# Palletizing robot arm, 80 kg

**Who and why**
- Packing plants stack bags, cases and crates up to 600 × 400 mm by hand. They need a floor-mounted four-axis palletizing robot arm that takes over the end of the line.

**Performance**
- Payload 80 kg, gripper included; the load stays level throughout
- Greatest reach at least 2,200 mm, from the turning axis to the tool's axis
- At 1,500 mm reach, tool face from 200 to 1,600 mm above the floor
- Arm swings at least 140° either way; tool turns at least 300° either way
- At least 8 picks a minute, with a quarter turn out and back
- Repeatability ±0.5 mm

**Size and mass**
- Feet within 800 × 750 mm
- At most 1,000 kg, for the plants' forklifts

**Interfaces**
- Tool: ISO 9409-1-100-6-M8
- Floor: concrete, M20 anchors
- Separate drive cabinet: 400 V three-phase, 24 V for brakes
- Air: 6 bar, two 8 mm hoses to the gripper

**Environment and safety**
- Indoors, dusty, two shifts
- Arm holds its place when power fails
- Axis positions survive a switched-off cabinet, and the change of any battery
- Mechanical stops on the three main axes stop the loaded arm from full speed; what a crash spoils must be cheap to renew

**Business**
- 150 a year
- Middle-priced: cost matters, but downtime matters more
- Maker: a machine builder with its own machine shop. Its boring head ends at 100 mm, and its mill can't finish two widely spaced bores on one line in one set-up.

**Design reasoning**

## What the load asks for

The load hangs level, so the arm needs only four driven motions: turn, reach, lift and tool rotation. The hard case is 80 kg at full reach, speeding up sideways. The load alone then has 80 × 2.47² = 488 kg m² about the turning axis; with the arm I estimate 815.

## Decisions

**1. Keep the motors at the shoulder.**
A forearm drive at the elbow is the obvious layout. Motor and reducer weigh about 65 kg, which adds 65 × 9.81 × 0.95 = 610 N m to the shoulder. I put both arm drives on one shoulder line instead. The far one turns the 950 mm lower arm. The near one turns a 450 mm crank, and a push rod as long as the lower arm keeps the 1,050 mm forearm parallel to the crank.

**2. Level the wrist with links.**
A rear link runs from a horn on the turret to a plate at the elbow, and an upper link from that plate to the wrist. Both complete parallelograms, so no control error can tilt the load. Parallelograms lose their grip when they fold flat. The horn is therefore set at 154° and 350 mm long, which leaves 350 × sin 24° = 142 mm between arm and link at the worst end of travel. The upper link keeps 315 × sin 21° = 113 mm.

**3. Set the reach.**
The controller keeps the angle between the arms within 30° to 150°. At 150° they span 1,932 mm; with 300 mm from the turning axis to the shoulder and 240 mm from wrist to tool axis, reach is 2,472 mm. At 30° between link directions the push rod still has a lever of 450 × sin 30° = 225 mm, so 5,000 N m puts 22 kN in it.

**4. Turn the arm round its own cables.**
A motor on the turning axis would block the way for cables and hoses. A hollow reducer leaves it open, with the motor 147.5 mm to one side. A 26-tooth pinion and a 92-tooth gear drive the reducer's input: 34.86 × 92/26 = 123:1. With the gears ahead of the reducer, their play of 0.24 mm at 115 mm radius shrinks to 0.15 mm at the tool.

**5. Match the drives.**

| Axis | Need | Given |
|---|---|---|
| Turn | quarter turn at full reach: 4,000/815 = 4.9 rad/s², so 1.15 s with the speed held to 130°/s | 26 N m × 123 × 0.8 ≈ 2,560 N m; 2,500 rated, 4,000 peak |
| Lower arm | about 185 kg at 0.95 m plus the arm: 2,100 N m to hold | 3,500 rated, 5,000 peak |
| Forearm | 115 kg at 1.05 m plus the forearm: 1,350 N m to hold | 2,900 rated, 5,000 peak |
| Tool | 600 × 400 load: 3.5 kg m² | 235 rated, 600 peak |

The masses are estimates. The lower arm's motor runs at 105/6 × 171 = 2,990 rpm, just under its limit of 3,000. Its reducer is rated 3,540 N m at 10 rpm but 3,140 at 15, so long moves at top speed have less reserve than the motor suggests. The reducers' own main bearings carry the tilting loads; their moment ratings are still to be checked.

**6. Iron below, aluminium above.**
Base, ring, turret, crank and push rod are ductile iron, where mass costs the drives little. Lower arm, forearm, elbow plate, links and wrist are A356 aluminium. The arms are hollow boxes with walls of mainly 11 and 10 mm, which resist twist and hide the leads.

**7. Let the pilots centre and the bolts carry.**
At each reducer's output the pilot centres, friction carries the torque, and one dowel in a radial slot only clocks. At the shoulder, six M16 bolts hold 6 × 100 kN × 0.15 × 0.095 m = 8.6 kN m against 5 at peak and 6 in a crash. No bought reducer is drilled or matched, so a spare fits.

**8. Make the stops bend.**
A rigid stop would send the crash into the reducer. Each shoulder axis has a 38 mm mild steel pin that strikers meet at both ends of travel. The turret has a 43 mm peg. I estimate that it gives at 50 kN, so the loaded arm's 2.1 kJ is spent in 2,100/(50,000 × 0.312) = 0.13 rad, about 8°. Two polyurethane buffers on the lower arm guard the angle between the arms. All of these unscrew or draw out.

**9. Nine passive pivots on taper rollers.**
Opposed pairs can be set free of play. Lip seals and pressed caps keep dust out. The four levelling-link pivots can be regreased; the other five are packed for life.

**10. Twist the harness where it is straight.**
Twelve cables and hoses run up the turning axis between two clamps 480 mm apart. A swing of 165° twists them 165/0.48 = 344° a metre, against the 360 that the cable type bears; the hoses' limit must be asked of their maker. Every bend of this run lies beyond the clamps.

**11. Remember the position.**
Each motor has a brake and an absolute encoder. A small board behind a hatch in the connector panel holds the backup cell, which is changed with the cabinet on, while the drives feed the encoders. That puts someone within the arm's swing, so the cabinet needs a lockable switch that cuts the power of motors and brakes but not of the encoders.

## Making it

- **Sand castings, milled:** frame, arms, crank, links, elbow plate, wrist and shoulder flanges. At 150 a year a pattern pays, while welding would cost hours on every frame. Shapes have draft and room for cores.
- **Large bores:** milled with a finish pass and gauged, because the boring head ends at 100 mm. The turret's second shoulder bore is located from a ground plug in the first; the facing bores of lower arm, forearm and wrist need the same.
- **Turned:** pins, stubs, shafts, sleeve, spacers, caps and tool flange; the pivots' journals and seal lands are ground.
- **Gears:** hobbed, case-hardened, and ground where they locate.
- **Laser-cut:** connector panel, hatch, bracket, end washer and shims.
- **Milled from block:** two motor seats.
- **Bought:** motors, reducers, bearings, seals, connectors, buffers and screws.

## Assembly and service

1. Join ring, gear, reducer and base; then fit the turret and its motor.
2. Hang lower arm and crank between the cheeks. Push both reducers in from outside, then fit flanges and motors.
3. Set the forearm on the elbow's shaft and stub, and pin the push rod.
4. Build the wrist on the bench and fit it.
5. Add plate and links, and set the bearings.
6. Draw in the harness, close the panel, grease, and zero the axes with a gauge pin.

Shoulder motors and reducers come out sideways. A motor takes its brake along, so lower arm and forearm must hang from a hoist before it comes out. A reducer also takes along the bearings that carry arm and crank, so for that the crank must hang too. Fresh grease drives the old out at the far end of each reducer.

## Check against the brief

The model that follows has none of the changes asked for here. Lockable switch, crush seats, wider stop block, turned-down flange and coiled hoses hold up its release, as do the sums still owed.

- **Payload 80 kg:** holding torques are within rating; to be tested in motion.
- **Level load:** met by geometry: each levelling link is as long as its arm, 950 and 1,050 mm.
- **Reach 2,200 mm:** met, 2,472 mm, with the tool face about 580 mm above the floor.
- **Height band at 1,500 mm:** met; from bottom to top the lower arm's axis goes from 68° to 15° and the crank's from 76° to −4°, within −20° to 100°, with the arms 62° and 89° apart.
- **Swing and tool turn:** met, ±165° and ±360°; the wider stop block will leave ±140° of swing, just what is asked.
- **8 picks a minute:** the planned moves add up to 6.2 s of the 7.5 allowed, which leaves 1.3 s for gripping and settling; to be tested.
- **±0.5 mm:** to be tested.
- **Feet:** met, 720 × 670 mm, with eight M20 anchor holes; the anchors' pull on the concrete has yet to be worked out. The connector box stands out behind them.
- **Mass:** the budget is 725 kg, but my sum of the groups comes nearer 830. Either meets 1,000; to be weighed.
- **Tool interface:** partly met; the M8 circle, 63 mm pilot and dowel hole follow the standard, but the rim is 138 mm and not 125, so a gripper must centre in the pilot. The flange's tool end must be turned down to 125 mm.
- **Supply:** met; the power socket bears 500 V and 40 A a pole against 400 V and 32 A at peak, and the brakes draw 4.3 of 5 A at 24 V.
- **Air:** partly met; two 8 mm hoses end at unions on the wrist, and the last length to the turning gripper is not part of the arm. Two coiled hoses must bridge it; their length has to be tried out over the full turn.
- **Holding and position memory:** provided by brakes and backup cell; to be tested. The motor order must name a brake torque above 2,100/171 = 12.3 N m.
- **Stops:** provided, but a crash can still spoil harness and castings; a crash test is still due. I estimate that the lower arm halts at 107.5°, just 1.2° before a levelling link is touched, so the pin's bending strength must be proved first.
- **Dust and two shifts:** the pivots are sealed, but motors and sockets must be ordered dust-tight, and the life of bearings, reducers, castings and harness isn't worked out yet.
- **Cost:** not costed.

Weak spots that I accept, save the last two:
- The lower arm lets the tool give an estimated 3.4 mm sideways at peak turning torque, so the controller must let it settle.
- Thick places in the castings may hold small voids; the first ones need ultrasound.
- The aluminium's T6 temper has to be ordered from the foundry.
- Ring and turret are reamed together and stay a pair.
- After a hard crash into the polyurethane buffers, the castings must be inspected as well. Under each buffer a steel seat must crush before they suffer; its force and room have to be worked out.
- The turning axis meets its stop 6° beyond its range. A full crash bends the peg by a further 8° and twists the harness by 179/0.48 = 373° a metre, past its rating, so it must be inspected too. The base's stop block must grow by 25° to each side: the arm then swings the 140° asked for, and a full crash twists the harness by (140 + 6 + 8)/0.48 = 321° a metre.

design.py (build123d, millimetres) builds the pieces and their assembly, and ends with product, the parts list, where each made piece names the folder of its shop programs. Its other words: bodies: what moves as one, the first standing still; joins: how the copies of a body hold; joints: a tree, each at 0 in the pose drawn; loops: pins that close a linkage; couples: gears, screws, belts and cables; cables: drawn only; order: each copy with the way it comes from, and how far; show: about six seconds of the product at work; stands: false if it is held, hung or bolted down; mounted: what a wall, door or bench holds; carries: the load of its use; yearly: how many are made in a year; spec: the ratings, loads, sizes and flows of such a product; drives: what moves each axis; tools: tool points with their payload; unit: two parts of one bought reducer or screw; tolerances: datums, sizes and fits that matter, by piece. Part 1 of 4:

FILE: design.py
"""Four-axis palletizing robot for 80 kg: turret, lower arm, crank-driven forearm and a wrist that two links keep level."""
import functools
import math

from build123d import *


# ================================================================ sizes
# Pieces of the arm are drawn in its plane: X along the link, Y across it, Z along the joint axes from the middle plane to the crank's side.

# ---- skeleton
SHOULDER = (300, 845)
LOWER_LENGTH, LOWER_ANGLE = 950, 110
FORE_LENGTH, CRANK_LENGTH = 1050, 450
HORN_LENGTH, HORN_ANGLE = 350, 154
LEVER_LENGTH, LEVER_ANGLE = 315, 41
A4_OFFSET, TOOL_FACE = 240, -265

# ---- shop
DRAFT, POCKET_DRAFT, PRINT = 1.3, 4, 30  # a core stands so far out of its casting
LEAD_IN, DOWEL_LEAD_IN, SPOT_FACE = 0.8, 0.5, 2
SLIP, WIDE_SLIP, PRESS = 0.04, 0.1, 0.09  # off a pilot, off the one in the base, which centres no gear, onto a pressed spigot
CLOSE_SLIP = 0.02  # off a pilot that centres a motor or a reducer; its bore has a finish pass to H7, and is gauged before the piece is unclamped
RING_FIT, CONE_FIT, CUP_FIT = 0.022, 0.012, 0.03  # bearing seats: onto an m5 journal, off a g5 journal on which a cone slides to be set, off an N7 housing
PITCH = {3: 0.5, 4: 0.7, 5: 0.8, 6: 1, 8: 1.25, 10: 1.5, 12: 1.75, 16: 2, 20: 2.5}
CLEAR = {3: 3.4, 4: 4.5, 5: 5.5, 6: 6.6, 8: 9, 10: 11, 12: 13.5, 16: 17.5}
HEAD = {3: 5.5, 4: 7, 5: 8.5, 6: 10, 8: 13, 10: 16, 12: 18, 16: 24}
SINK = {5: 10, 6: 11, 8: 14.5, 10: 17.5, 16: 26}
KEY = {3: 2.5, 4: 3, 5: 4, 6: 5, 8: 6, 10: 8, 12: 10, 16: 14}
DRILL_PAST = 3  # pitches beyond the thread's depth
SHEET, PLATE = 4.76, 6.35
SHIM, SHIM_BLANK = 1.5, 1.9  # each shim is ground to the gap measured at its pivot, within 0.01; the blank covers 0.35 either way
# Mean diameter, width and depth of the grooves for 3 mm O-rings
BIG_GROOVE, SMALL_GROOVE, CARRIER_GROOVE, NECK_GROOVE, HUB_GROOVE, SHELF_GROOVE, TOOL_GROOVE = ((mean, 3.969, 2.25) for mean in (190, 120, 173, 327, 227, 128, 51))
DOWEL_D, DOWEL_LONG, DOWEL_DEEP, PULLER = 12, 40, 22, (10, 18)  # the last is the thread that draws a wrist stub out
SLOT_ROOM = (2, SLIP)  # along and across a dowel's slot; it points at the axis, so the dowel only clocks the reducer that the pilot centres
PORT, PORT_SPOT = (10, 1), 22  # thread and pitch of a grease port, and the spot face for its plug's sealing ring
ZERO_D, ZERO_DEEP, ZERO_BOSS_R = 10, 14, 15  # reamed holes that take a gauge pin when their axis stands at zero
TOOLING = 8  # holes that hold a casting on the mill


def polar(radius, angle, about=(0, 0)):
    return about[0] + radius * math.cos(math.radians(angle)), about[1] + radius * math.sin(math.radians(angle))


def circle(diameter, count, start=0, about=(0, 0)):
    return [polar(diameter / 2, start + k * 360 / count, about) for k in range(count)]


def paired(points):
    """Each point and its mirror image across the X axis."""
    return [(x, side * y) for x, y in points for side in (1, -1)]


def symmetric(half):
    """An outline from its half on one side of the X axis."""
    return half + [(x, -y, r) for x, y, r in reversed(half)]


def rectangle(x0, y0, x1, y1, r):
    return [(x0, y0, r), (x1, y0, r), (x1, y1, r), (x0, y1, r)]


def window(x, y, length, width, r, angle=0, grow=0):
    c, s = polar(1, angle)
    return [(x + c * u - s * v, y + s * u + c * v, q) for u, v, q in rectangle(-length / 2 - grow, -width / 2 - grow, length / 2 + grow, width / 2 + grow, r + grow)]


def swung(point, angle):
    """The point after a turn about the origin."""
    return polar(point[1], angle + 90, polar(point[0], angle))


ELBOW = polar(LOWER_LENGTH, LOWER_ANGLE, SHOULDER)
WRIST = (ELBOW[0] + FORE_LENGTH, ELBOW[1])
HORN, LEVER = polar(HORN_LENGTH, HORN_ANGLE), polar(LEVER_LENGTH, LEVER_ANGLE)

# ---- base
FOOT_X, FOOT_Y, FOOT_HIGH = (180, 360), (165, 335), 43
SOLE, SOLE_Z, BASE_PARTING = (325, 310), (15, 30), 20
DRUM_R, DRUM_TOP, DRUM_CROWN, BASE_WALL = 277, 192, (205, 212), 12
BASE_TOP, BASE_BOSS_R, BASE_ROOF, BASE_CEILING = 222, 148, 180, 186
PROW = symmetric([(120, 240, 0), (190, 205, 150), (312, 100, 30)])
NOTCH, NOTCH_FLOOR = rectangle(215, -62, 340, 62, 25), 100
RIBS = [(rectangle(174, 190, 198, 285, 5), 88), (rectangle(176, 270, 196, 328, 5), 68), (rectangle(205, 158, 310, 182, 5), 88), (rectangle(295, 160, 353, 180, 5), 68)]
NECK, NECK_TOP = rectangle(-395, -78, -230, 78, 10), 205
NECK_RIB = rectangle(-318, -92, -296, 92, 8)
STOP_BLOCK, STOP_TOP, STOP_TAPER = rectangle(-372, -53, -246, 53, 16), 290, 5
STOP_RADIUS, STOP_RECESS, STOP_FLOOR, STOP_WEB = 312, 56, 250, 54  # the peg runs into a recess 6 degrees beyond the range of axis 1
BOX_X, BOX_Y, BOX_Z, BOX_WALL, BOX_FRAME = (-525, -380), 220, (14, 190), 8, 22
SCALLOPS, SCALLOP_D, SCALLOP_FLOOR = [p for p in circle(476, 16, 11.25) if abs(p[1]) > 100], 40, 198
ANCHORS, ANCHOR_D, ANCHOR_SPOT = paired([(side * x, y) for x, y in ((255, 295), (315, 232)) for side in (1, -1)]), 22, 44  # for M20 floor anchors
FLOOR_PINS, FLOOR_PIN_D = paired([(side * 285, 264) for side in (1, -1)]), 16
BASE_TOOLING = paired([(x, 292) for x in (-150, -95, 95, 150)])
DRAIN, DRAIN_THREAD, DRAIN_Z, DRAIN_MOUTH, DRAIN_WELL, DRAIN_WELL_D = (16, 1.5), 13, 194, 217, (74, 0), 12  # from under the reducer to the notch in the prow
BASE_NIPPLE, BASE_NIPPLE_THREAD = (185, 0), 8  # over the drain's drilling, so that the reducer can also be filled from below
A1_ZERO_ANGLE, BASE_ZERO_TOP = 140, 212
A1_ZERO = polar(278, A1_ZERO_ANGLE)
PANEL_SCREWS = [(y, z) for y in (-195, -65, 65, 195) for z in (BOX_Z[0] + 12, BOX_Z[1] - 12)]

# ---- axis 1: hollow cycloidal reducer whose case turns with the ring
A1_CARRIER_D, A1_CARRIER_Z = 260, (BASE_TOP - 5, 350)
A1_CASE_D, A1_CASE_Z, A1_PILOT_D, A1_PILOT = 390, (252, 338), 316, 14
A1_CARRIER_SCREWS, A1_CASE_SCREWS = circle(200, 8, 22.5), circle(352, 8, 24)
A1_CARRIER_DOWEL, A1_CASE_DOWEL, A1_SUMP, A1_CRANK_BORES = polar(100, 180), polar(176, 46.5), (164, 3), circle(136, 3)
BASE_SEAT = [(A1_CARRIER_D, 5), (68, BASE_TOP - BASE_CEILING)]
SLEEVE_BORE, SLEEVE_D, SLEEVE_LAND, SLEEVE_MOUTH, SLEEVE_Z = 58, 70, 65, 1.5, (BASE_CEILING + 4, 470)
MODULE, PINION_TEETH, GEAR_TEETH, BACKLASH = 2.5, 26, 92, 0.12
GEAR_Z, GEAR_FACE, GEAR_BORE, GEAR_PILOT, GEAR_PILOT_DEEP, GEAR_HUB, GEAR_SCREWS = 413, 24, 69, 100, 4, 80, circle(116, 6)
GEAR_BEARING, SLEEVE_SEAL = (GEAR_HUB, 100, 10), (SLEEVE_LAND, 85, 8)  # 61816, lip seal
A1_MOTOR_ANGLE = 108
A1_MOTOR = polar(MODULE * (PINION_TEETH + GEAR_TEETH) / 2, A1_MOTOR_ANGLE)

# ---- turret ring
RING_BOTTOM, RING_SKIRT, RING_PARTING, RING_DECK, RING_TOP, RING_ROOF = A1_CASE_Z[1], 348, 415, 458, 465, 447
RING_R, RING_DECK_R = 250, 228
NOSE, NOSE_BOTTOM = symmetric([(62, 150, 15), (140, 150, 40), (235, 70, 40), (415, 70, 25)]), 397
NOSE_POCKETS, NOSE_FLOOR = [(266, 0), (360, 0)], 421  # each with a drain
# The peg of axis 1 is of mild steel and stands in a deep socket at its full diameter. In a crash it bends, at about 50 kN, and takes up the 2.1 kJ of the loaded arm in 8 degrees; it is then renewed
PEG_SEAT, PEG_BOSS_R, PEG_TIP, TURRET_PEG_D = 370, 32, 272, 43
PEG_SOCKET, TURRET_PEG_THREAD = 62, 20
LIFT_PADS, LIFT_FACE, LIFT_WIDTH, LIFT_Z, LIFT_HOLES = (-68, 68), 257, 48, (358, 436), (378, 418)
LIFT_FLAT, LIFT_FLAT_TOP = 233, 452
ZERO_LUG, ZERO_LUG_Z = window(*polar(268, A1_ZERO_ANGLE), 50, 2 * ZERO_BOSS_R, 12, A1_ZERO_ANGLE), (388, 412)
NIPPLE_ANGLE, NIPPLE_Z, NIPPLE_DEEP = 205, 376, 18
TURRET_SCREWS = paired([(124, 72), (163, 104), (310, 46), (388, 46)])
TURRET_DOWELS = [(215, 0), (398, 0)]
RING_VENTS = [polar(140, 200), polar(140, 245)]  # plugged after they have held the casting
RING_GREASE = [polar(185, 175)] + RING_VENTS
RING_SEAT, PINION_WAY, GEAR_BOSS_R, GEAR_BOSS = [(A1_PILOT_D, A1_PILOT + 2)], 100, 62, 441
SLEEVE_SEAL_SEAT = [SLEEVE_SEAL[1:]]
# The reducer locates the gear, so the bearing's outer ring floats; a relief clears its inner ring, and a wall parts it from the seal
GEAR_BEARING_SEAT = [(GEAR_BEARING[1], GEAR_BEARING[2] + 1), (96, GEAR_BEARING[2] + 3), (76, RING_TOP - GEAR_BOSS - SLEEVE_SEAL[2])]
SEAT_SQUARE, SEAT_HIGH, SEAT_STEP, SEAT_CORNER = 204, 35, 13, 12

# ---- turret, about the shoulder axis
CHEEK_IN, CHEEK_OUT, CHEEK_PAD, CHEEK_R, CHEEK_WALL = 140, 215, 225, 217, 14
TURRET_BOTTOM, TURRET_FLOOR = RING_TOP - SHOULDER[1], -350
CHEEK_FRONT = [(130, TURRET_BOTTOM - 10, 14), (186, -125, 120), (CHEEK_R, -55, 150), (CHEEK_R, CHEEK_R, CHEEK_R - 2)]
FAR_CHEEK = CHEEK_FRONT + [(-CHEEK_R, CHEEK_R, CHEEK_R - 2), (-CHEEK_R, TURRET_BOTTOM - 10, 14)]
NEAR_CHEEK = CHEEK_FRONT + [(-379, CHEEK_R, 63), (-379, 112, 55), (-298, 52, 50), (-226, -135, 200), (-226, TURRET_BOTTOM - 10, 14)]
CHEEK_POCKET = [(-202, TURRET_FLOOR, 30), (114, TURRET_FLOOR, 20), (164, -112, 12), (-202, -112, 12)]
FLOOR_SIDE = [(2 - CHEEK_R, TURRET_BOTTOM - 10, 0), (127, TURRET_BOTTOM - 10, 0), (141, TURRET_FLOOR + 28, 0), (2 - CHEEK_R, TURRET_FLOOR + 28, 0)]
FLOOR_COVE = 16  # the cheeks' rims run into the floor on this radius
HORN_POCKET, HORN_WEB = [(-362, 200, 40), (-362, 120, 40), (-286, 64, 30), (-245, -20, 8), (-225, 90, 100), (-135, 200, 8)], 178
HORN_RAMP, HORN_CREASE, HORN_SLOPE = [(-316, 202, 5), (-316, 86, 10), (-286, 63, 30), (-240, -56, 5), (-200, -56, 5), (-200, 202, 5)], -212, 5  # the horn thickens toward its pin
CHEEK_HOLLOW = (200, 151, 184)  # radius, from and to
LUG, LUG_Z, LUG_HOLE, LUG_HOLE_D = [(110, 170, 5), (252, 168, 42), (208, -25, 5), (110, 0, 5)], (148, 186), (203, 128), 42
CHEEK_WINDOW, WINDOW_NOTCH = window(-5, -281, 176, 60, 29), rectangle(-36, -333, 20, -295, 8)
CLAMP_HOLES = [(x, -324) for x in (-80, -52, 36, 64)]
TOP_PAD, TOP_PAD_HOLES = rectangle(-72, 190, 72, 226, 5), paired([(x, CHEEK_IN + 21) for x in (-20, 60)])
FLOOR_TAB = (-310, 100)  # its rear end, its inner edge
CHEEK_RIB = window(157, -124, 44, 18, 6, -28)
CRANK_ZERO, CHEEK_ZERO_Z = (-216, -88), 176
TURRET_TOOLING, TOOLING_RECESS = circle(386, 4, 56.25), (24, 9)  # under the flanges

# ---- axes 2 and 3: solid cycloidal reducers with through bolts
OUTPUT_FACE, HUB_FACE, OUTPUT_D, OUTPUT_LONG = 130, 135, 245, 132
CASE_D, CASE_FLANGE_D, CASE_FLANGE = 284, 325, 25
CASE_SCREWS, OUTPUT_BOLTS, OUTPUT_DOWELS, HUB_DOWEL = circle(304, 16, 11.25), circle(190, 6), circle(190, 3, 30), 16  # a dowel stands so deep in arm or crank
CLOCKING_DOWEL = OUTPUT_DOWELS[2]  # one of the three holes takes a dowel; the bolts, tightened to 320 N m on degreased faces, carry the torque
OUTPUT_SUMP, OUTPUT_CRANK_BORES, CRANK_BORE_D = (164, 3), circle(120, 3), 26  # the grease passes the discs and needle bearings, and leaves along the crankshafts
FLANGE_R, FLANGE_RING, FLANGE_DISC_R, FLANGE_DISC, FLANGE_HIGH, FLANGE_BOSS = 213, 53, 160, 67, 93, 232
FLANGE_SCREWS, FLANGE_GREASE = circle(386, 16), [(0, 140), (0, -140)]
FLANGE_SEAT, FLANGE_ROOF = [(CASE_FLANGE_D, 40)], 50
CASE_GROOVE, CASE_GROOVE_Z = (282, *HUB_GROOVE[1:]), 86  # round the case's pilot
FLANGE_GROOVE = (338, 5.556, 3)  # mean diameter, width, depth, for a 4 mm O-ring

# ---- servo motors: square, flange, body, cap diameter, cap, spigot, screw circle, screw, shaft, shaft length, key width, key height, key length, end screw, groove in its seat
BIG_MOTOR = dict(square=200, flange=20, body=202, cap_d=92, cap=25, spigot=180, circle=215, screw=12, shaft=35, out=79, key=(10, 8, 56), end=10, groove=BIG_GROOVE, plug=(55, 107, 165), small_plug=(26, 176, 122))
SMALL_MOTOR = dict(square=130, flange=12, body=192, cap_d=84, cap=6, spigot=110, circle=145, screw=8, shaft=22, out=55, key=(6, 6, 36), end=6, groove=SMALL_GROOVE, plug=(34, 110, 98), small_plug=(22, 160, 92))

# ---- lower arm. Rows: along, front, back, far side, near side, corner radius
FOOT_ROWS = [(-55, -104, 110, -128, 20, 22), (15, -116, 112, -128, 20, 22), (70, -140, 104, -128, 23, 20)]  # the box goes on round the axis and stands on the reducer's bolts
LOWER_ROWS = FOOT_ROWS + [(115, -152, 90, -128, 46, 18), (170, -152, 68, -122, 76, 16), (225, -151, 56, -110, 90, 16), (268, -150, 53, -105, 105, 16), (350, -146, 50, -105, 105, 16),
                          (450, -141, 49, -105, 105, 16), (550, -135, 54, -105, 105, 16), (650, -125, 64, -105, 105, 15), (750, -107, 78, -105, 105, 12), (850, -90, 87, -105, 105, 10), (950, -83, 83, -105, 105, 8)]
LOWER_HALF, LOWER_WALL, LOWER_PARTING, LOWER_MOUTH, LOWER_HOLLOW = LOWER_ROWS[-1][4], 11, 40, -35, (FOOT_ROWS[0][0], 770)
CREASE, CREASE_SLOPE = LOWER_ROWS[6][0], 0.4  # the near side turns in toward the foot at a sharp line
UNDER_CREASE = [(x, front, back, far, near + CREASE_SLOPE * max(x - CREASE, 0), r) for x, front, back, far, near, r in LOWER_ROWS]
FOOT_R, FOOT_IN, FOOT_WEB, FOOT_RECESS, FOOT_RECESS_ARC = 168, -85, -101, (124, 152), (105, 262)
LOWER_INSIDE = [(x, front + 4 * (x < FOOT_R), back - 4 * (x < FOOT_R), max(far, FOOT_IN - LOWER_WALL - max(x - FOOT_R, 0) / 10), near - 6 * (x < FOOT_R), r + 8 * (x < FOOT_R))
                for x, front, back, far, near, r in LOWER_ROWS]  # the walls and their corners thicken toward the foot
FOOT_WINDOW, FOOT_HOLE = rectangle(66, -8, 104, 54, 16), (130, -10)  # and a thread over it, for the user's hose clip
FOOT_BOSS_R, FOOT_BOSS_TOP, FOOT_THREAD, FOOT_WELL_R = 20, -66, 48, 62  # blind bosses for the reducer's bolts
MOUTH_TOE, MOUTH_COVE = LOWER_MOUTH - 10, rectangle(-FOOT_R, -LOWER_HALF, LOWER_MOUTH, -FOOT_BOSS_TOP - 1, 12)  # at the mouth the walls run out onto two of these bosses in a radius
HEEL, HEEL_Z, ARM_ZERO = [(120, 0, 4), (248, 0, 16), (248, 34, 16), (208, 74, 6), (120, 74, 4)], (1 - HUB_FACE, -96), (231, 20)
EAR_R, EAR_IN, EAR_FACE, EAR_BOSS_R = 85, 78, 108, 68
FORK_SLOT = [(565, -165, 10), (795, -40, 60), (797, 42, 20), (722, 68, 12), (716, 135, 12), (1085, 135, 40), (1085, -165, 40)]  # cut back behind, so that the forearm's tail has room for the peg's stroke
FORK_LEDGE, LEDGE_IN = [(645, -117, 2), (690, -113, 20), (814, -62, 22), (788, -10, 3), (770, -45, 3)], 69
LOWER_WINDOW = window(451, -50, 250, 82, 26, 1)
PEGS, PEG_PAD, PEG_D, PEG_LONG, PEG_THREAD = (300, 637), 72, 55, 55, (12, 31)  # polyurethane buffers that crank and forearm's tail meet; they are renewed after a crash
ARM_PEG_BOSS_R, PEG_RIB_THICK = 18, 14
PEG_RIB = [(10, -110, 5), (10, 110, 5), (-120, 110, 5), (-70, 0, 100), (-40, -110, 5)]  # across the box under each peg, from the arm's back; the cables pass where it is shallow
LOWER_CLAMPS = [(x, y) for x in (370, 530) for y in (-70, -30)]  # the second of each pair takes a cable tie
FOOT_TOOLING, EAR_TOOLING = circle(274, 4, 45)[1:3], paired([(LOWER_LENGTH - 76, 32)])
CROTCH_HOLE = (-4, 64)  # where across, diameter

# ---- crank and its support
CRANK_HUB_R, CRANK_PARTING, CRANK_WEB, CRANK_ARM_Z = 138, 112, 101, (94, 127)
CRANK_ARM = [(-CRANK_LENGTH, 50, 4), (-400, 50, 60), (-300, 16, 80), (-200, 18, 90), (-75, 105, 4), (-10, -132, 4), (-190, -142, 160), (-CRANK_LENGTH - 10, -50, 4)]
CRANK_FORK = [(-CRANK_LENGTH, 48, 4), (-402, 47, 60), (-264, 1, 8), (-332, -30, 20), (-CRANK_LENGTH - 10, -47, 4)]  # its upper edge covers the arm's peg, and its lower edge clears the harness of axis 1
CRANK_PAD = rectangle(-412, -88, -372, -60, 5)
CRANK_BOSS_R, CRANK_BOSS, CRANK_THREAD = 17, 87, 28  # blind bosses for the reducer's bolts
CRANK_TOOLING = [(-150, 15), (-125, -105), (-200, -115), (-260, 0), (-275, -88)]
SUPPORT_BOSS_R, SUPPORT_FACE, SUPPORT_SEAT = 62, 58, [(100, 23), (88, 27)]
SUPPORT_BEARING, SUPPORT_AT = (55, 100, 21), SUPPORT_FACE + 1  # 6211, pressed on its shaft by its inner ring; the reducers locate arm and crank, so the crank slides over its outer ring, which floats
CIRCLIP_GROOVE, CIRCLIP, CIRCLIP_AT = (52, 2.15), (62, 2), SUPPORT_AT + SUPPORT_BEARING[2]  # DIN 471 55 x 2: root and width of its groove, its outside and thickness
SUPPORT_ROOT, SUPPORT_FLANGE, SUPPORT_SCREWS, SUPPORT_PAD_R, SUPPORT_PAD = 23, (110, 16), circle(88, 6, 30), 63, (1, 27)

# ---- grease outlets of axes 2 and 3: a well under the reducer's sump, and a drilling from it to a plug in the hub's rim
OUTLETS = {1: (CRANK_HUB_R, 330), -1: (FOOT_R - 1, 90)}  # radius of the rim and angle, on crank and arm
OUTLET_Z, OUTLET_WELL_R, OUTLET_WELL_D, OUTLET_THREAD = 116, 78, 10, 11

# ---- stops of axes 2 and 3
# Each cheek holds one mild steel pin, and arm and crank have a striker for either end of their range. A buffer on the pin's tip takes a touch; a crash bends the pin, which is then renewed with its buffer.
# With its striker 46 from the socket the pin gives at 46 to 65 kN, 9 to 13 kN m on the joint, of which the reducer bears the rotor's share, 6 kN m at most (it stands 15.7).
# At full speed with 80 kg (A2 660 J, A3 690 J, and the work of gravity) A2 then stands by 107.5 and A3 by -26 or 106.5; a levelling link or the wrist would be touched at 108.7, -28.2 and 112
A2_RANGE, A3_RANGE, OVERRUN = (-20, 100), (-20, 100), 1
CRASH_R, CRASH_ANGLES = 198, {1: 281.25, -1: 168.75}  # on the crank's side and on the arm's, each between two screws of its flange
CRASH_D, CRASH_TIP_D, CRASH_GROOVE = 38, 31, (35, 10)
CRASH_SET, CRASH_SET_Z, CRASH_SET_LEAN = (8, 25), 183, 15  # a set screw in its groove, with thread locker, keeps the pin, so a bent one is drawn straight out; it leans so that drill and key pass the cheek's rim
CRASH_SET_TIP = CRASH_GROOVE[0] / 2 + polar(CRASH_SET[0] / 2 - 0.6, CRASH_SET_LEAN)[1]
CRASH_TIP, CRASH_MOUTH, CRASH_FLOOR, CRASH_BOSS_R, CRASH_ROOM_R = 88, 160, 205, 42, 30
BUFFER = (50, 30, 30)  # outside, bore, length
STRIKER_EDGE, STRIKER_TIP, STRIKER_BACK = 114, CRASH_R + 20, 10  # between this edge and the cheek a striker is set back, so that it bears on the pin's tip alone
CRASH_PINS = {side: polar(CRASH_R, angle) for side, angle in CRASH_ANGLES.items()}
CRASH_RIB = window(CRASH_PINS[1][0] + 74, CRASH_PINS[1][1], 100, 16, 3)  # ties the boss on the crank's side to the cheek's rim; the other one stands in its rim


def strikers(side, angle, limits, hub, back=0):
    """The outlines of both strikers on the hub of a link that stands at that angle when its axis is at zero."""
    face = BUFFER[0] / 2 + back
    corners = [(hub - 28, face, 3), (STRIKER_TIP - back / 4, face, 4), (STRIKER_TIP - back / 4, 56 - back / 4, 10), (hub - 62, 106 - back / 4, 3)]
    return [[(*swung((u, way * v), CRASH_ANGLES[side] - angle + limit + way * OVERRUN), r) for u, v, r in corners] for way, limit in zip((-1, 1), limits)]


# ---- link pivots, about the middle of the eye, with the nut toward +Z
EYE_R, EYE_HALF, SHANK_HALF, WEB_HALF = 52, 26, 18, 7
LINK_BEARING, LINK_SEAL, LINK_NUT = (40, 62, 15), (48, 68, 8), (40, 58, 9, 1.5)  # 32908, lip seal, KM 8
LINK_LOCK, LINK_THREAD = (50, 62, 1.25, 6, 13), 11  # MB 8: flat face, over the teeth, thickness, tab, teeth; the pin under washer and nut
EYE_SEAT, EYE_SHOULDER = [(LINK_SEAL[1], 9), (LINK_BEARING[1] - CUP_FIT, 24)], 54
BEARING_BACK = EYE_HALF - EYE_SEAT[1][1]
BEARING_OUT = BEARING_BACK + LINK_BEARING[2]
PIN_FLANGE, PIN_SCREWS, PIN_SEAT, PIN_HOLE, HORN_THREAD = (84, 18), circle(64, 6, 30), [(84, 16)], 17, 19
HOST_FACE = -EYE_HALF - 3
REAR_LINK_Z, UPPER_LINK_Z, ROD_Z = 258, 150, 65
SLOT_HALF, FORK_Z = 30, (ROD_Z - 62, ROD_Z + 67)
FORK_SEAT = [(88, 17), (LINK_SEAL[0], FORK_Z[1] - FORK_Z[0])]
ROD_ROOM = [(-105, -100, 30), (40, -100, 10), (66, -20, 40), (170, 30, 10), (170, 125, 10), (-105, 125, 30)]  # about the pin, where the rod swings
CAP_D, CAP_SPIGOT, CAP_PLUGS, ELBOW_CAP_D = 96, 6, circle(50, 2), 116
CAP_PRY = 1.5  # a step under the rim for a lever
REAR_BOW, REAR_BEND = 74, 245
LINK_RECESS, LINK_RIB, LINK_PAD, LINK_HOLES, LINK_HOLE_D = 14, 14, 16, (100, 124, 148), 7
ROD_WIDTH, REAR_WIDTH, UPPER_WIDTH = 50, 46, 44

# ---- forearm. Rows: along, underside, top, far side, near side, corner radius
FORE_ROWS = [(-350, 6, 66, 8, 120, 12), (-300, 4, 92, -16, 114, 14), (-230, 3, 156, -54, 96, 16), (-140, 0, 204, -83, 85, 18), (-60, -8, 215, -85, 85, 18), (80, -6, 201, -85, 85, 18),
             (190, 18, 187, -85, 85, 18), (290, 35, 173, -85, 85, 18), (600, 2, 128, -85, 85, 18), (920, -36, 72, -85, 85, 16), (1050, -48, 48, -85, 85, 12)]
FORE_HALF, FORE_WALL, FORE_PARTING, FORE_HOLLOW = FORE_ROWS[-1][4], 10, 20, (-338, 990)
FORE_INSIDE = FORE_ROWS[:-2] + [(760, -17, 100, -85, 85, 17), (840, -27, 86, -85, 85, 17), (950, -34, 61, -85, 85, 15), (1050, -43, 43, -85, 85, 12)]  # top and underside thicken toward the nose
TAIL_R = 67
TAIL_FORK = [(-CRANK_LENGTH, 58, 4), (-380, 60, 80), (-305, 84, 10), (-305, 1, 10), (-350, 1, 20), (-385, -48, 20), (-CRANK_LENGTH, -55, 4)]
FORE_RECESS, RECESS_Z = [(-300, -60, 10), (-130, 142, 12), (-35, 98, 120), (50, 86, 150), (275, 47, 10), (295, -60, 10)], 72  # its rear end leaves the lower arm's ears room for the peg's stroke
HUB_R, HUB_HALF, HUB_SLOT, HUB_WEB = 72, 75, 28, 45
HUB_WAY = rectangle(-88, -135, 105, 50, 30)
FORE_WINDOWS, WINDOW_SLOPE, WINDOW_RIM = [(88, 131, 188, 48), (604, 63, 152, 46), (804, 35, 105, 38)], -8, 8
FORE_CLAMPS = [polar(side * reach, WINDOW_SLOPE, (x, y)) for (x, y, *_), reach in zip(FORE_WINDOWS, (60, 45, 30)) for side in (-1, 1)]  # as in the lower arm
TOP_SLOT, TOP_SLOT_HALF = (680, 830), 26
TOP_LUG = [(838, 55, 3), (838, 80, 3), (896, 116, 10), (917, 114, 8), (922, 55, 3)]
NOSE_R, NOSE_IN, NOSE_FACE = 56, 48, 88
NOSE_SLOT, NOSE_CROTCH = rectangle(FORE_LENGTH - 76, -95, FORE_LENGTH + 100, 100, 20), 10

# ---- elbow and wrist pivots
ELBOW_BEARING, ELBOW_SEAL, ELBOW_NUT = (60, 95, 23), (70, 95, 10), (60, 80, 11, 2)  # 32012, lip seal, KM 12
ELBOW_LOCK, ELBOW_THREAD = (73, 86, 1.5, 8, 17), 14  # MB 12
ELBOW_SEAT, ELBOW_FLANGE, ELBOW_SCREWS = [(ELBOW_BEARING[1] - CUP_FIT, 34), (85, 39)], (124, 18), circle(98, 8, 22.5)
ELBOW_TIE_D, ELBOW_TIE_WAY, ELBOW_TIE_THREAD = 46.5, 47.5, (16, 35)  # the far stub's nose is bolted to the shaft, and its length sets the bearings' preload
WRIST_BEARING, WRIST_SEAL = (50, 72, 15), (58, 75, 8)  # 32910, lip seal
NOSE_SEAT, STUB_FLANGE, STUB_SCREWS = [(WRIST_SEAL[1], 9), (WRIST_BEARING[1] - CUP_FIT, 24), (62, 29)], (84, 12), circle(71, 6)

# ---- elbow plate
PLATE_Z, PLATE_HALF, PLATE_WEB, PLATE_BOSS_HALF, PLATE_BOSS_R = 204, 20, 8, 25, 50
PLATE_FRAME = [(-329, 128, 6), (-10, -27, 6), (20, -20, 6), (257, 186, 6), (235, 235, 6), (-318, 181, 6)]
PLATE_POCKET = [(-246, 166, 10), (-252, 118, 10), (-92, 42, 20), (66, 48, 20), (184, 152, 10), (178, 207, 10)]
PLATE_OPENING = [(-222, 154, 8), (-226, 124, 8), (-88, 60, 30), (62, 64, 30), (165, 156, 8), (160, 190, 8)]
PLATE_HUB_R, PLATE_HUB_Z, PLATE_OUTER_SEAT = 80, (132, 262), [(ELBOW_SEAT[0][0], 27)]
PLATE_TOOLING, PLATE_TOOLING_D = [(-236, 142), (172, 178), (-85, 50), (66, 58)], 5
COVER_D, COVER_THICK, COVER_SPIGOT, COVER_BOSS, COVER_SCREWS, COVER_SINK = 156, 12, 3, (112, 35), circle(132, 12), 5.5

# ---- wrist, about its pivot
SIDE_IN, SIDE_OUT, WRIST_EAR_R, WRIST_EAR_FACE = 92, 117, 60, 132
SHELF_Y, SHELF_SEATS = (-152, -128), (-156, -124)
WRIST_SIDE = [(-15, -52, 5), (112, SHELF_Y[0], 25), (274, SHELF_Y[0], 6), (274, SHELF_Y[1], 4), (250, SHELF_Y[1] + 2, 16), (282, 205, 5), (196, 205, 5), (152, 22, 70), (20, 24, 5)]
WRIST_RECESS = [(50, -66, 25), (50, -14, 35), (160, -4, 75), (202, 146, 8), (254, 146, 8), (229, -124, 14), (120, -127, 25)]
WRIST_FAR_SIDE = [(-15, -52, 5), (112, SHELF_Y[0], 25), (274, SHELF_Y[0], 6), (274, SHELF_Y[1] + 2, 6), (150, -95, 80), (40, 30, 5)]
SHELF = symmetric([(112, 110, 5), (272, 110, 25), (342, 48, 60)])
WRIST_APRON = [(42, -92, 4), (116, -150, 4), (140, -132, 4), (54, -78, 4)]
WRIST_EAR_SEAT = [(FORK_SEAT[0][0], 20), (WRIST_SEAL[0], WRIST_EAR_FACE - SIDE_IN)]
WRIST_PIP, PIP_HOLE = window(-17, -62, 44, 18, 6, 72), (-21, -74)
A4_PILOT_D, A4_CASE_D, A4_CASE_Y, A4_BODY_D, A4_OUTPUT_D, A4_OUTPUT_Y = 118, 159, -198, 132, 110, -227
SHELF_BORE, A4_ZERO, A4_ZERO_DEEP = [(A4_PILOT_D, 12), (100, SHELF_SEATS[1] - SHELF_SEATS[0])], (A4_OFFSET + 91, 0), 12  # a gauge joins this hole to the flange's dowel hole
A4_CASE_SCREWS, A4_MOTOR_Y, ADAPTER_PLATE = circle(146, 16, 11.25), -93, 17
TOOL_D, TOOL_THICK, TOOL_PILOT, TOOL_HOLES, TOOL_DOWEL = 138, 42, (63, 7), circle(100, 6, 30), (50, 0)  # ISO 9409-1-100-6-M8
TOOL_SCREWS, TOOL_PIN, TOOL_PIN_SIZE, TOOL_PIN_DEEP = circle(80, 6, 15), polar(40, 45), (8, 16), 10  # the pin stands so deep in the reducer
TOOL_SLOT_DEEP = TOOL_PIN_SIZE[1] - TOOL_PIN_DEEP + 1
TOOL_WELL, TOOL_DRAIN_ANGLE, TOOL_DRAIN_Z = (25, 22), 105, 27  # the way out for the reducer's grease
BRACKET, BRACKET_SCREWS, AIR_PORTS = rectangle(250, 88, 332, 152, 5), [(264, 100), (266, 136)], [(312, 138), (312, 105)]
UNION, UNION_FLATS, UNION_BACK, UNION_NUT, AIR_HOLE = 16, 19, 16, 4, 17  # bulkhead union M16 x 1

# ---- cable clamps and ties
CLAMP_BORE, CLAMP_R, CLAMP_WIDE, CLAMP_REACH, TAB = 36, 23, 20, 32, 3  # the bundle's middle lies CLAMP_R over the tab's seat and CLAMP_REACH from its screw
CLAMP_POST, CLAMP_ROOF, POST_LONG, SPACER_LONG = (-245, CLAMP_REACH), 184, 40, 15
# The harness twists only between two clamps on axis 1, one on a lug in the base and one on a bar on the turret: 165 degrees in 480 mm are 344 a metre. All its bends lie beyond these clamps and stand still
LOW_RUN_Z, RISER_BEND, TWIST_FREE = 38, 60, 480
LOW_CLAMP = (-CLAMP_REACH, LOW_RUN_Z + RISER_BEND + CLAMP_WIDE / 2)
HIGH_CLAMP_Z = LOW_CLAMP[1] + CLAMP_WIDE + TWIST_FREE
CLAMP_LUG = window(-CLAMP_REACH, CLAMP_R + SPACER_LONG + 10, 26, 20, 4)
SEAT_ROW = (SEAT_STEP + SEAT_HIGH) / 2  # the height of the holes in the motor seat's side
BAR, BAR_ENDS, BAR_SCREWS = (30, 15), (-10, HIGH_CLAMP_Z - RING_TOP - SEAT_ROW + 12), [(-8, 0), (8, 0)]  # flat bar: section, its ends and its screws, from the middle between these
BAR_AT, BAR_CLAMP = (CLAMP_REACH - A1_MOTOR[0], SEAT_ROW), (0, HIGH_CLAMP_Z - RING_TOP - SEAT_ROW)
TIE_BORE, TIE_HIGH, TIE_REACH = 21, 20, 24
FLOOR_POSTS, WRIST_POST, POST_THREAD = [(158, 0)] + paired([(276, 104)]), (96, 0), (6, 11)  # on the turret's floor: for the wrist's leads, and at each cheek's window
LOCK_WASHER, LUG_THICK, LUG_END = 0.7, 1, 24
SEAT_EARTH, WRIST_EARTH = (-50, SEAT_ROW), (0, 28)
BASE_EARTH, BASE_EARTH_Z, EARTH_BOSS_R = (CLAMP_POST[0], -CLAMP_POST[1]), 170, 10  # a spot-faced boss in the cable tunnel's roof; like every earth point, its face is masked and stays bare

# ---- connector panel, seen from behind: across, up
PANEL = rectangle(-BOX_Y + 8, BOX_Z[0] + 3, BOX_Y - 8, BOX_Z[1] - 3, 6)
SOCKETS, SOCKET_CUTOUT, SOCKET_SCREWS = [(-20, 144), (-20, 60)], (86, 35), paired([(51.5, 16), (-51.5, 16)])  # size 16 B heavy-duty housings
PANEL_AIR, EARTH_STUD = [(-150, 125), (-150, 85)], (-105, 60)
BOARD, BOARD_AT, BOARD_HOLES, STANDOFF = (90, 64, 1.6), (125, 102), paired([(40, 27), (-40, 27)]), 10
HATCH, HATCH_WAY, HATCH_SCREWS = (126, 100, 6), (98, 72, 4), paired([(55, 42), (-55, 42)])  # the board comes out on it when its cell is changed
HOLDER_AT = (-26, 14)
HOLDER_PEGS = [(HOLDER_AT[0] + x, HOLDER_AT[1] + y) for x, y in ((2.75, 6), (49.23, -6))]  # AA cell holder, Keystone 2460


# ================================================================ modelling helpers
TURNED_OVER = Rot(0, 180, 0)


def outline(corners, inset=0):
    """A closed wire through corners (x, y, radius), moved in by inset."""
    points = [Vector(x, y) for x, y, _ in corners]
    sense = math.copysign(1, sum(a.cross(b).Z for a, b in zip(points, points[1:] + points[:1])))
    bends = []
    for k, (point, (*_, radius)) in enumerate(zip(points, corners)):
        u, v = (point - points[k - 1]).normalized(), (points[(k + 1) % len(points)] - point).normalized()
        turn = math.atan2(u.cross(v).Z, u.dot(v))
        left = Vector(-u.Y - v.Y, u.X + v.X).normalized()
        point += left * (sense * inset / math.cos(turn / 2))
        radius = radius and max(radius - inset * math.copysign(1, turn * sense), 0.5)
        reach = radius * abs(math.tan(turn / 2))
        bends.append((point - u * reach, point + left * math.copysign(radius / math.cos(turn / 2) - radius, turn), point + v * reach))
    edges = []
    for (start, middle, end), following in zip(bends, bends[1:] + bends[:1]):
        if (end - start).length > 1e-6:
            edges.append(Edge.make_three_point_arc(start, middle, end))
        edges.append(Edge.make_line(end, following[0]))
    return Wire(edges)


def round_ends(solid, heights, radii):
    for z, radius in zip(heights, radii):
        if radius:
            solid = solid.fillet(radius, [e for e in solid.edges() if abs(e.bounding_box().min.Z - z) + abs(e.bounding_box().max.Z - z) < 0.01])
    return solid


def slab(corners, z0, z1, parting=None, edge=(0, 0), draft=DRAFT):
    """The outline from z0 to z1, drafted away from the parting, with its lower and upper edge rounded."""
    parting = min(max(z0 if parting is None else parting, z0), z1)
    wires = [Pos(0, 0, z) * outline(corners, abs(z - parting) * math.tan(math.radians(draft))) for z in sorted({z0, parting, z1})]
    return round_ends(Solid.make_loft(wires, ruled=True), (z0, z1), edge)


def prism(corners, z0, z1, inset=0):
    return Solid.extrude(Face(Pos(0, 0, z0) * outline(corners, inset)), (0, 0, z1 - z0))


def pocket(corners, mouth, floor, radius=3):
    """A cast recess that narrows from its mouth to a rounded floor."""
    return slab(corners, min(mouth, floor), max(mouth, floor), mouth, (radius, 0) if floor < mouth else (0, radius), POCKET_DRAFT)


def spun(profile):
    """A solid of revolution about Z through (radius, z) or (radius, z, corner radius)."""
    return Solid.revolve(Face(Plane.XZ * outline([(*point, 0)[:3] for point in profile])), 360, Axis.Z)


def disc(at, r, z0, z1, parting=None, edge=(0, 0), draft=DRAFT):
    """A round boss, drafted like a slab."""
    parting = min(max(z0 if parting is None else parting, z0), z1)
    side = [(r - abs(z - parting) * math.tan(math.radians(draft)), z, edge[0] * (z == z0) + edge[1] * (z == z1)) for z in sorted({z0, parting, z1})]
    return Pos(*at) * spun([(0, z0), *side, (0, z1)])


def rod(at, d, z0, z1):
    return Solid.make_cylinder(d / 2, z1 - z0, Plane((*at, z0)))


def mirrored(z0, z1, side):
    return sorted((side * z0, side * z1))


def row_at(rows, x):
    """The row at x, on curves that pass through the given rows and never overshoot them."""
    rates = [[(v - u) / (b[0] - a[0]) for u, v in zip(a, b)] for a, b in zip(rows, rows[1:])]
    slopes = [rates[0], *([2 * p * q / (p + q) if p * q > 0 else 0 for p, q in zip(a, b)] for a, b in zip(rates, rates[1:])), rates[-1]]
    k = max(i for i, row in enumerate(rows[:-1]) if row[0] <= x + 1e-6)
    h = rows[k + 1][0] - rows[k][0]
    t = (x - rows[k][0]) / h
    return [(1 + 2 * t) * (1 - t) ** 2 * a + t * (1 - t) ** 2 * h * p + t * t * (3 - 2 * t) * b + t * t * (t - 1) * h * q for a, b, p, q in zip(rows[k], rows[k + 1], slopes[k], slopes[k + 1])]


def beam(rows, parting, span=None, wall=0, step=40):
    """A lofted beam along X with flat sides and rounded corners, drafted from the parting. With wall: the room inside it."""
    x0, x1 = span or (rows[0][0], rows[-1][0])
    count, sections = round((x1 - x0) / step), []
    for k in range(count + 1):
        x, *edges, r = row_at(rows, x0 + (x1 - x0) * k / count)
        before, after = row_at(rows, max(x - 5, rows[0][0])), row_at(rows, min(x + 5, rows[-1][0]))
        steep = [math.hypot(1, (b - a) / (after[0] - before[0])) for a, b in zip(before[1:5], after[1:5])]
        y0, y1, z0, z1 = (edge + way * wall * s for edge, way, s in zip(edges, (1, -1, 1, -1), steep))
        r = max(r - wall, 6)
        widest = min(parting, z1 - r - 8)
        low, high = (abs(z - widest) * math.tan(math.radians(DRAFT)) for z in (z0, z1))
        corners = [(y0, widest, 0), (y0 + low * steep[0], z0, r), (y1 - low * steep[1], z0, r), (y1, widest, 0), (y1 - high * steep[1], z1, r), (y0 + high * steep[0], z1, r)]
        sections.append(Plane.YZ.offset(x) * outline(corners))
    return Solid.make_loft(sections, ruled=wall > 0)


def seat(steps, through=False):
    """A stepped bore that goes down from z = 0, steps (diameter, depth), with a lead-in."""
    r = steps[0][0] / 2
    profile, above = [(0, 0.5), (r + LEAD_IN, 0.5), (r + LEAD_IN, 0)], LEAD_IN
    for k, (d, depth) in enumerate(steps):
        depth += through and k == len(steps) - 1
        profile += [(d / 2, above), (d / 2, depth)]
        above = depth
    return spun([(x, z if k < 3 else -z) for k, (x, z) in enumerate(profile)] + [(0, -above)])


def drilled(d, depth):
    """A drilled hole with its point."""
    return spun([(0, 0.5), (d / 2, 0.5), (d / 2, -depth), (0, -depth - 0.3 * d)])


def tapped(size, depth):
    """A blind thread, with the tap drill's hole beyond it."""
    core, deep = round(size - PITCH[size] + 0.001, 1), depth + DRILL_PAST * PITCH[size]
    return spun([(0, 0.5), (size / 2, 0.5), (size / 2, -depth), (core / 2, -depth), (core / 2, -deep), (0, -deep - 0.3 * core)])


def grease_way(port, thread, depth):
    """A fine thread at the mouth of a long drilling."""
    size, pitch = port
    return drilled(size - pitch, depth) + rod((0, 0), size, -thread, 2)


def grease_port(wall):
    """A spot face and a fine thread through a wall, for a plug with a sealing ring."""
    return plain(PORT[0], wall) + rod((0, 0), PORT_SPOT, -SPOT_FACE, 1)


def plain(d, depth):
    return rod((0, 0), d, -depth - 1, 0.5)


def sunk(size, depth, through):
    """A counterbored clearance hole for a cap screw."""
    return spun([(0, 0.5), (SINK[size] / 2, 0.5), (SINK[size] / 2, -depth), (CLEAR[size] / 2, -depth), (CLEAR[size] / 2, -through - 1), (0, -through - 1)])


def groove(mean, width, depth):
    return spun([((mean + x * width) / 2, z) for x, z in ((-1, 0.5), (1, 0.5), (1, -depth), (-1, -depth))])


def dowel_hole(d, depth):
    """A blind reamed hole with a lead-in."""
    return spun([(0, 0.5), (d / 2 + DOWEL_LEAD_IN, 0.5), (d / 2 + DOWEL_LEAD_IN, 0), (d / 2, -DOWEL_LEAD_IN), (d / 2, -depth), (0, -depth - 0.3 * d)])


def dowel_slot(d, depth):
    """A blind slot along X for a dowel of that diameter, with a lead-in."""
    below = Plane((0, 0, 0), (1, 0, 0), (0, 0, -1))
    with BuildPart() as slot:
        with BuildSketch(below) as flanks:
            SlotOverall(*(d + room for room in SLOT_ROOM))
        extrude(flanks.sketch, depth)
        with BuildSketch(below) as mouth:
            SlotOverall(*(d + room + 2 * DOWEL_LEAD_IN for room in SLOT_ROOM))
        extrude(mouth.sketch, DOWEL_LEAD_IN, taper=45)
    return slot.part


def radial(point):
    """The plane at that point whose X leads away from the axis."""
    return Plane((*point, 0), (*point, 0), (0, 0, 1))

def cut(tool, points, z, side=1, plane=Plane.XY):
    """Sinks the tool at each point into a face at height z that looks toward side."""
    add([plane.location * Pos(x, y, z) * (Pos() if side > 0 else TURNED_OVER) * tool for x, y in points], mode=Mode.SUBTRACT)


def blend(radius):
    """Rounds the inside corner where the feature just added meets the casting."""
    fillet(edges(Select.NEW), radius)


def turn(profile):
    """Revolves (radius, z) corners about Z into the piece."""
    with BuildSketch(Plane.XZ) as section:
        with BuildLine():
            Polyline(*profile, close=True)
        make_face()
    revolve(section.sketch, Axis.Z)


def stepped(z0, steps, bore=0, edge=0.5, mouth=0):
    """The profile of a shaft that begins at z0, steps (diameter, up to z), each outer corner chamfered by edge and the bore's ends by mouth."""
    profile, z = [(bore / 2 + mouth, z0)], z0
    for k, (d, top) in enumerate(steps):
        r = d / 2
        profile += [(r - edge, z), (r, z + edge)] if k == 0 or steps[k - 1][0] < d - 2 * edge else [(r, z)]
        profile += [(r, top - edge), (r - edge, top)] if k == len(steps) - 1 or steps[k + 1][0] < d - 2 * edge else [(r, top)]
        z = top
    return profile + [(bore / 2 + mouth, z)] + [(bore / 2, z - mouth), (bore / 2, z0 + mouth)] * (mouth > 0)


ABOUT_Y = Plane((0, 0, 0), (1, 0, 0), (0, 1, 0))  # for faces of an arm piece that look up or down
REAR_FACE = Plane((BOX_X[0], 0, 0), (0, -1, 0), (-1, 0, 0))
NIPPLE_FACE = Plane((*polar(RING_R - 0.4, NIPPLE_ANGLE), NIPPLE_Z), (0, 0, 1), (*polar(1, NIPPLE_ANGLE), 0))
SEAT_SIDE = Plane.XZ.offset(SEAT_SQUARE / 2)
DRAIN_FACE = Plane((DRAIN_MOUTH, 0, DRAIN_Z), (0, 1, 0), (1, 0, 0))
TOOL_DRAIN_FACE = Plane((*polar(TOOL_D / 2, TOOL_DRAIN_ANGLE), TOOL_DRAIN_Z), (0, 0, 1), (*polar(1, TOOL_DRAIN_ANGLE), 0))
LUG_FACE, EARTH_FACE = Plane.XZ.offset(-CLAMP_R - SPACER_LONG), Plane((*BASE_EARTH, BASE_EARTH_Z), (0, -1, 0), (0, 0, -1))
SET_FACES = {side: Plane((x - CRASH_SET_TIP, y, side * CRASH_SET_Z), (0, 1, 0), Vector(-1, 0, 0).rotate(Axis.Y, -side * CRASH_SET_LEAN)).offset(CRASH_SET[1]) for side, (x, y) in CRASH_PINS.items()}
OUTLET_FACES = {side: Plane((*polar(rim, angle), side * OUTLET_Z), (0, 0, 1), (*polar(1, angle), 0)) for side, (rim, angle) in OUTLETS.items()}
WRIST_SEAT_SIDE = Plane((0, SMALL_MOTOR["square"] / 2, 20), (0, 0, -1), (0, 1, 0))
ORIGIN = [(0, 0)]


# ================================================================ castings
# Each *_casting(stock) is the piece as it leaves the sand, with that much to spare on the faces that are machined.

def base_hollow():
    """The room under the drum, the cable tunnel and the inside of the connector box."""
    r, (x0, x1) = DRUM_R - BASE_WALL, BOX_X
    with BuildPart() as room:
        add(spun([(0, -PRINT), (r - 1.5, -PRINT), (r, BASE_PARTING), (r - 4, BASE_ROOF, 14), (DRUM_CROWN[0], DRUM_CROWN[1] - 16, 20), (BASE_BOSS_R + 8, DRUM_CROWN[1] - 16, 6), (BASE_BOSS_R - 8, BASE_CEILING, 6), (0, BASE_CEILING)]))
        add(slab(rectangle(NOTCH[0][0] - BASE_WALL, -76, 340, 76, 36), NOTCH_FLOOR - BASE_WALL, BASE_TOP, edge=(14, 0), draft=0), mode=Mode.SUBTRACT)
        add(slab(rectangle(DRAIN_WELL[0] - 18, -16, DRAIN_MOUTH, 16, 14), DRAIN_Z - 16, BASE_TOP, edge=(8, 0), draft=0), mode=Mode.SUBTRACT)
        add(slab(rectangle(225, -84, 298, 84, 20), -PRINT, NOTCH_FLOOR - BASE_WALL, BASE_PARTING, (0, 8)))
        add(slab(rectangle(x1 - 30, -62, -200, 62, 8), 42, BOX_Z[1] - BOX_WALL - 2, edge=(8, 8), draft=0))
        add(slab(rectangle(-350, -28, -274, 28, 10), NECK_TOP - 40, STOP_FLOOR - 16, edge=(0, 8)))
        add(slab(rectangle(x0 + BOX_FRAME, -BOX_Y + BOX_WALL + 3, x1 - BOX_WALL - 3, BOX_Y - BOX_WALL - 3, 8), BOX_Z[0] + BOX_WALL, BOX_Z[1] - BOX_WALL, edge=(6, 6), draft=0))
        add(REAR_FACE * prism(rectangle(-BOX_Y + BOX_FRAME + 14, BOX_Z[0] + BOX_FRAME + 2, BOX_Y - BOX_FRAME - 14, BOX_Z[1] - BOX_FRAME - 2, 12), -BOX_FRAME - 2, 12))
        add(slab(CLAMP_LUG, LOW_CLAMP[1] - 14, BASE_TOP, edge=(3, 0), draft=0), mode=Mode.SUBTRACT)
        add(disc(BASE_EARTH, EARTH_BOSS_R, BASE_EARTH_Z - SPOT_FACE, BASE_TOP, edge=(2, 0), draft=0), mode=Mode.SUBTRACT)
    return room.part


def base_casting(stock=0):
    with BuildPart() as base:
        add(slab(rectangle(-SOLE[0], -SOLE[1], *SOLE, 30), *SOLE_Z, BASE_PARTING, (0, 4)))
        for sx in (1, -1):
            for sy in (1, -1):
                add(slab(rectangle(sx * FOOT_X[0], sy * FOOT_Y[0], sx * FOOT_X[1], sy * FOOT_Y[1], 18), -stock, FOOT_HIGH, BASE_PARTING, (0, 5)))
        lean = (DRUM_TOP - BASE_PARTING) * math.tan(math.radians(DRAFT))
        add(spun([(0, BASE_PARTING), (DRUM_R + 2, BASE_PARTING), (DRUM_R + 2 - lean, DRUM_TOP, 10), (*DRUM_CROWN, 40), (BASE_BOSS_R + 1, DRUM_CROWN[1], 4), (BASE_BOSS_R, BASE_TOP + stock), (0, BASE_TOP + stock)]))
        blend(8)
        add(slab(PROW, BASE_PARTING, DRUM_TOP + 4, edge=(0, 6)) & slab(rectangle(170, -260, 330, 260, 5), 0, BASE_TOP))
        add(pocket(NOTCH, BASE_TOP, NOTCH_FLOOR, 12), mode=Mode.SUBTRACT)
        for corners, top in RIBS:
            add([slab([(x, side * y, r) for x, y, r in corners], BASE_PARTING, top, edge=(0, 3)) for side in (1, -1)])
        add(slab(NECK, BOX_Z[0], NECK_TOP, BASE_PARTING, (0, 4)))
        add(slab(NECK_RIB, BASE_PARTING, NECK_TOP - 4, edge=(0, 3)))
        blend(3)
        add(slab(STOP_BLOCK, NECK_TOP - 5, STOP_TOP, edge=(0, 5), draft=STOP_TAPER))
        blend(5)
        for side in (1, -1):
            add(slab(rectangle(-STOP_RADIUS - STOP_RECESS / 2, side * STOP_WEB / 2, -STOP_RADIUS + STOP_RECESS / 2, side * 90, 22), STOP_FLOOR, STOP_TOP + 5, STOP_TOP + 5, (5, 0)), mode=Mode.SUBTRACT)
        add(disc(A1_ZERO, ZERO_BOSS_R + 3, BASE_PARTING, BASE_ZERO_TOP, edge=(0, 3)))
        add(slab(rectangle(BOX_X[0] - 15, -BOX_Y, BOX_X[1], BOX_Y, 8), *BOX_Z, BASE_PARTING, (3, 3)))
        add(prism(rectangle(BOX_X[0] - 40, -BOX_Y - 5, BOX_X[0] - stock, BOX_Y + 5, 0), 0, BASE_TOP), mode=Mode.SUBTRACT)
        add(base_hollow(), mode=Mode.SUBTRACT)
    return base.part


def make_base():
    with BuildPart() as base:
        add(base_casting())
        cut(seat(BASE_SEAT, through=True), ORIGIN, BASE_TOP)
        cut(groove(*CARRIER_GROOVE), ORIGIN, A1_CARRIER_Z[0])
        cut(dowel_slot(DOWEL_D, DOWEL_DEEP), ORIGIN, A1_CARRIER_Z[0], plane=radial(A1_CARRIER_DOWEL))
        cut(drilled(DRAIN_WELL_D, A1_CARRIER_Z[0] - DRAIN_Z), [DRAIN_WELL], A1_CARRIER_Z[0])
        cut(grease_way(DRAIN, DRAIN_THREAD, DRAIN_MOUTH - DRAIN_WELL[0]), ORIGIN, 0, plane=DRAIN_FACE)
        cut(drilled(ZERO_D, ZERO_DEEP), [A1_ZERO], BASE_ZERO_TOP)
        cut(sunk(16, SPOT_FACE, BASE_TOP - BASE_CEILING), A1_CARRIER_SCREWS, BASE_CEILING, -1)
        cut(rod((0, 0), SCALLOP_D, 0, 25), SCALLOPS, SCALLOP_FLOOR)
        cut(plain(ANCHOR_D, FOOT_HIGH), ANCHORS, FOOT_HIGH)
        cut(rod((0, 0), ANCHOR_SPOT, -SPOT_FACE, 1), ANCHORS, FOOT_HIGH)
        cut(plain(FLOOR_PIN_D, FOOT_HIGH), FLOOR_PINS, FOOT_HIGH)
        cut(plain(TOOLING, SOLE_Z[1]), BASE_TOOLING, SOLE_Z[1])
        cut(tapped(6, 12), PANEL_SCREWS, 0, plane=REAR_FACE)
        add(rod(CLAMP_POST, SINK[16], CLAMP_ROOF - 20, CLAMP_ROOF), mode=Mode.SUBTRACT)
        cut(tapped(*POST_THREAD), [CLAMP_POST], CLAMP_ROOF, -1)
        cut(tapped(*POST_THREAD), [LOW_CLAMP], 0, plane=LUG_FACE)
        cut(tapped(6, 12) + rod((0, 0), SINK[16], 0, SPOT_FACE + 1), ORIGIN, 0, plane=EARTH_FACE)
        cut(grease_way(PORT, BASE_NIPPLE_THREAD, DRUM_CROWN[1] - DRAIN_Z), [BASE_NIPPLE], DRUM_CROWN[1])
    return base.part


def ring_hollow():
    """The gear room of axis 1, with bosses left for the turret's screws."""
    mouth = A1_PILOT_D / 2 - 4
    with BuildPart() as room:
        add(spun([(0, RING_BOTTOM - PRINT), (mouth - 2, RING_BOTTOM - PRINT), (mouth, 378, 4), (194, 378, 6), (206, 361, 6), (RING_R - 14, 361, 8), (RING_R - 14, 402, 8),
                  (RING_DECK_R - 14, 408, 8), (RING_DECK_R - 16, RING_ROOF, 10), (GEAR_BOSS_R + 4, RING_ROOF, 3), (GEAR_BOSS_R, GEAR_BOSS, 3), (0, GEAR_BOSS)]))
        add([disc(point, 22, 420, RING_TOP, RING_TOP, (6, 0)) for point in TURRET_SCREWS[:4] + TURRET_DOWELS[:1]], mode=Mode.SUBTRACT)
        for x in LIFT_PADS:
            add([prism(rectangle(x - 20, side * (LIFT_FACE - 38), x + 20, side * LIFT_FACE, 6), 355, RING_ROOF) for side in (1, -1)], mode=Mode.SUBTRACT)
    return room.part


def ring_casting(stock=0):
    lean = math.tan(math.radians(DRAFT))
    top = RING_TOP + stock
    with BuildPart() as ring:
        add(spun([(0, RING_BOTTOM - stock), (A1_CASE_D / 2 - 0.5, RING_BOTTOM - stock), (A1_CASE_D / 2, RING_SKIRT, 3), (RING_R - lean * (RING_PARTING - RING_SKIRT), RING_SKIRT, 6), (RING_R, RING_PARTING - 7),
                  (RING_R - 0.2, RING_PARTING, 6), (RING_DECK_R + 1, RING_PARTING + 3, 5), (RING_DECK_R, RING_DECK, 14), (0, RING_DECK)]))
        parting = RING_PARTING - 7
        add(slab(NOSE, NOSE_BOTTOM, top, parting, (8, 0)))
        blend(5)
        add(slab(window(*A1_MOTOR, SEAT_SQUARE - 8, SEAT_SQUARE - 8, 16), parting - 2, top, parting))
        blend(2)
        add(disc((0, 0), 66, RING_ROOF, top))
        add(disc((STOP_RADIUS, 0), PEG_BOSS_R, PEG_SEAT - stock, parting, parting))
        blend(5)
        add(slab(ZERO_LUG, *ZERO_LUG_Z, parting, (3, 2)))
        add(slab(rectangle(LIFT_PADS[0] - LIFT_WIDTH / 2 + 2, -LIFT_FLAT, LIFT_PADS[1] + LIFT_WIDTH / 2 - 2, -195, 8), parting, LIFT_FLAT_TOP, edge=(0, 5)))
        for x in LIFT_PADS:
            add([slab(rectangle(x - LIFT_WIDTH / 2, side * 200, x + LIFT_WIDTH / 2, side * LIFT_FACE, 5), *LIFT_Z, parting, (3, 3)) for side in (1, -1)])
        add([pocket(window(*at, 32, 44, 12), top + 1, NOSE_FLOOR, 6) for at in NOSE_POCKETS], mode=Mode.SUBTRACT)
        add(ring_hollow(), mode=Mode.SUBTRACT)
    return ring.part
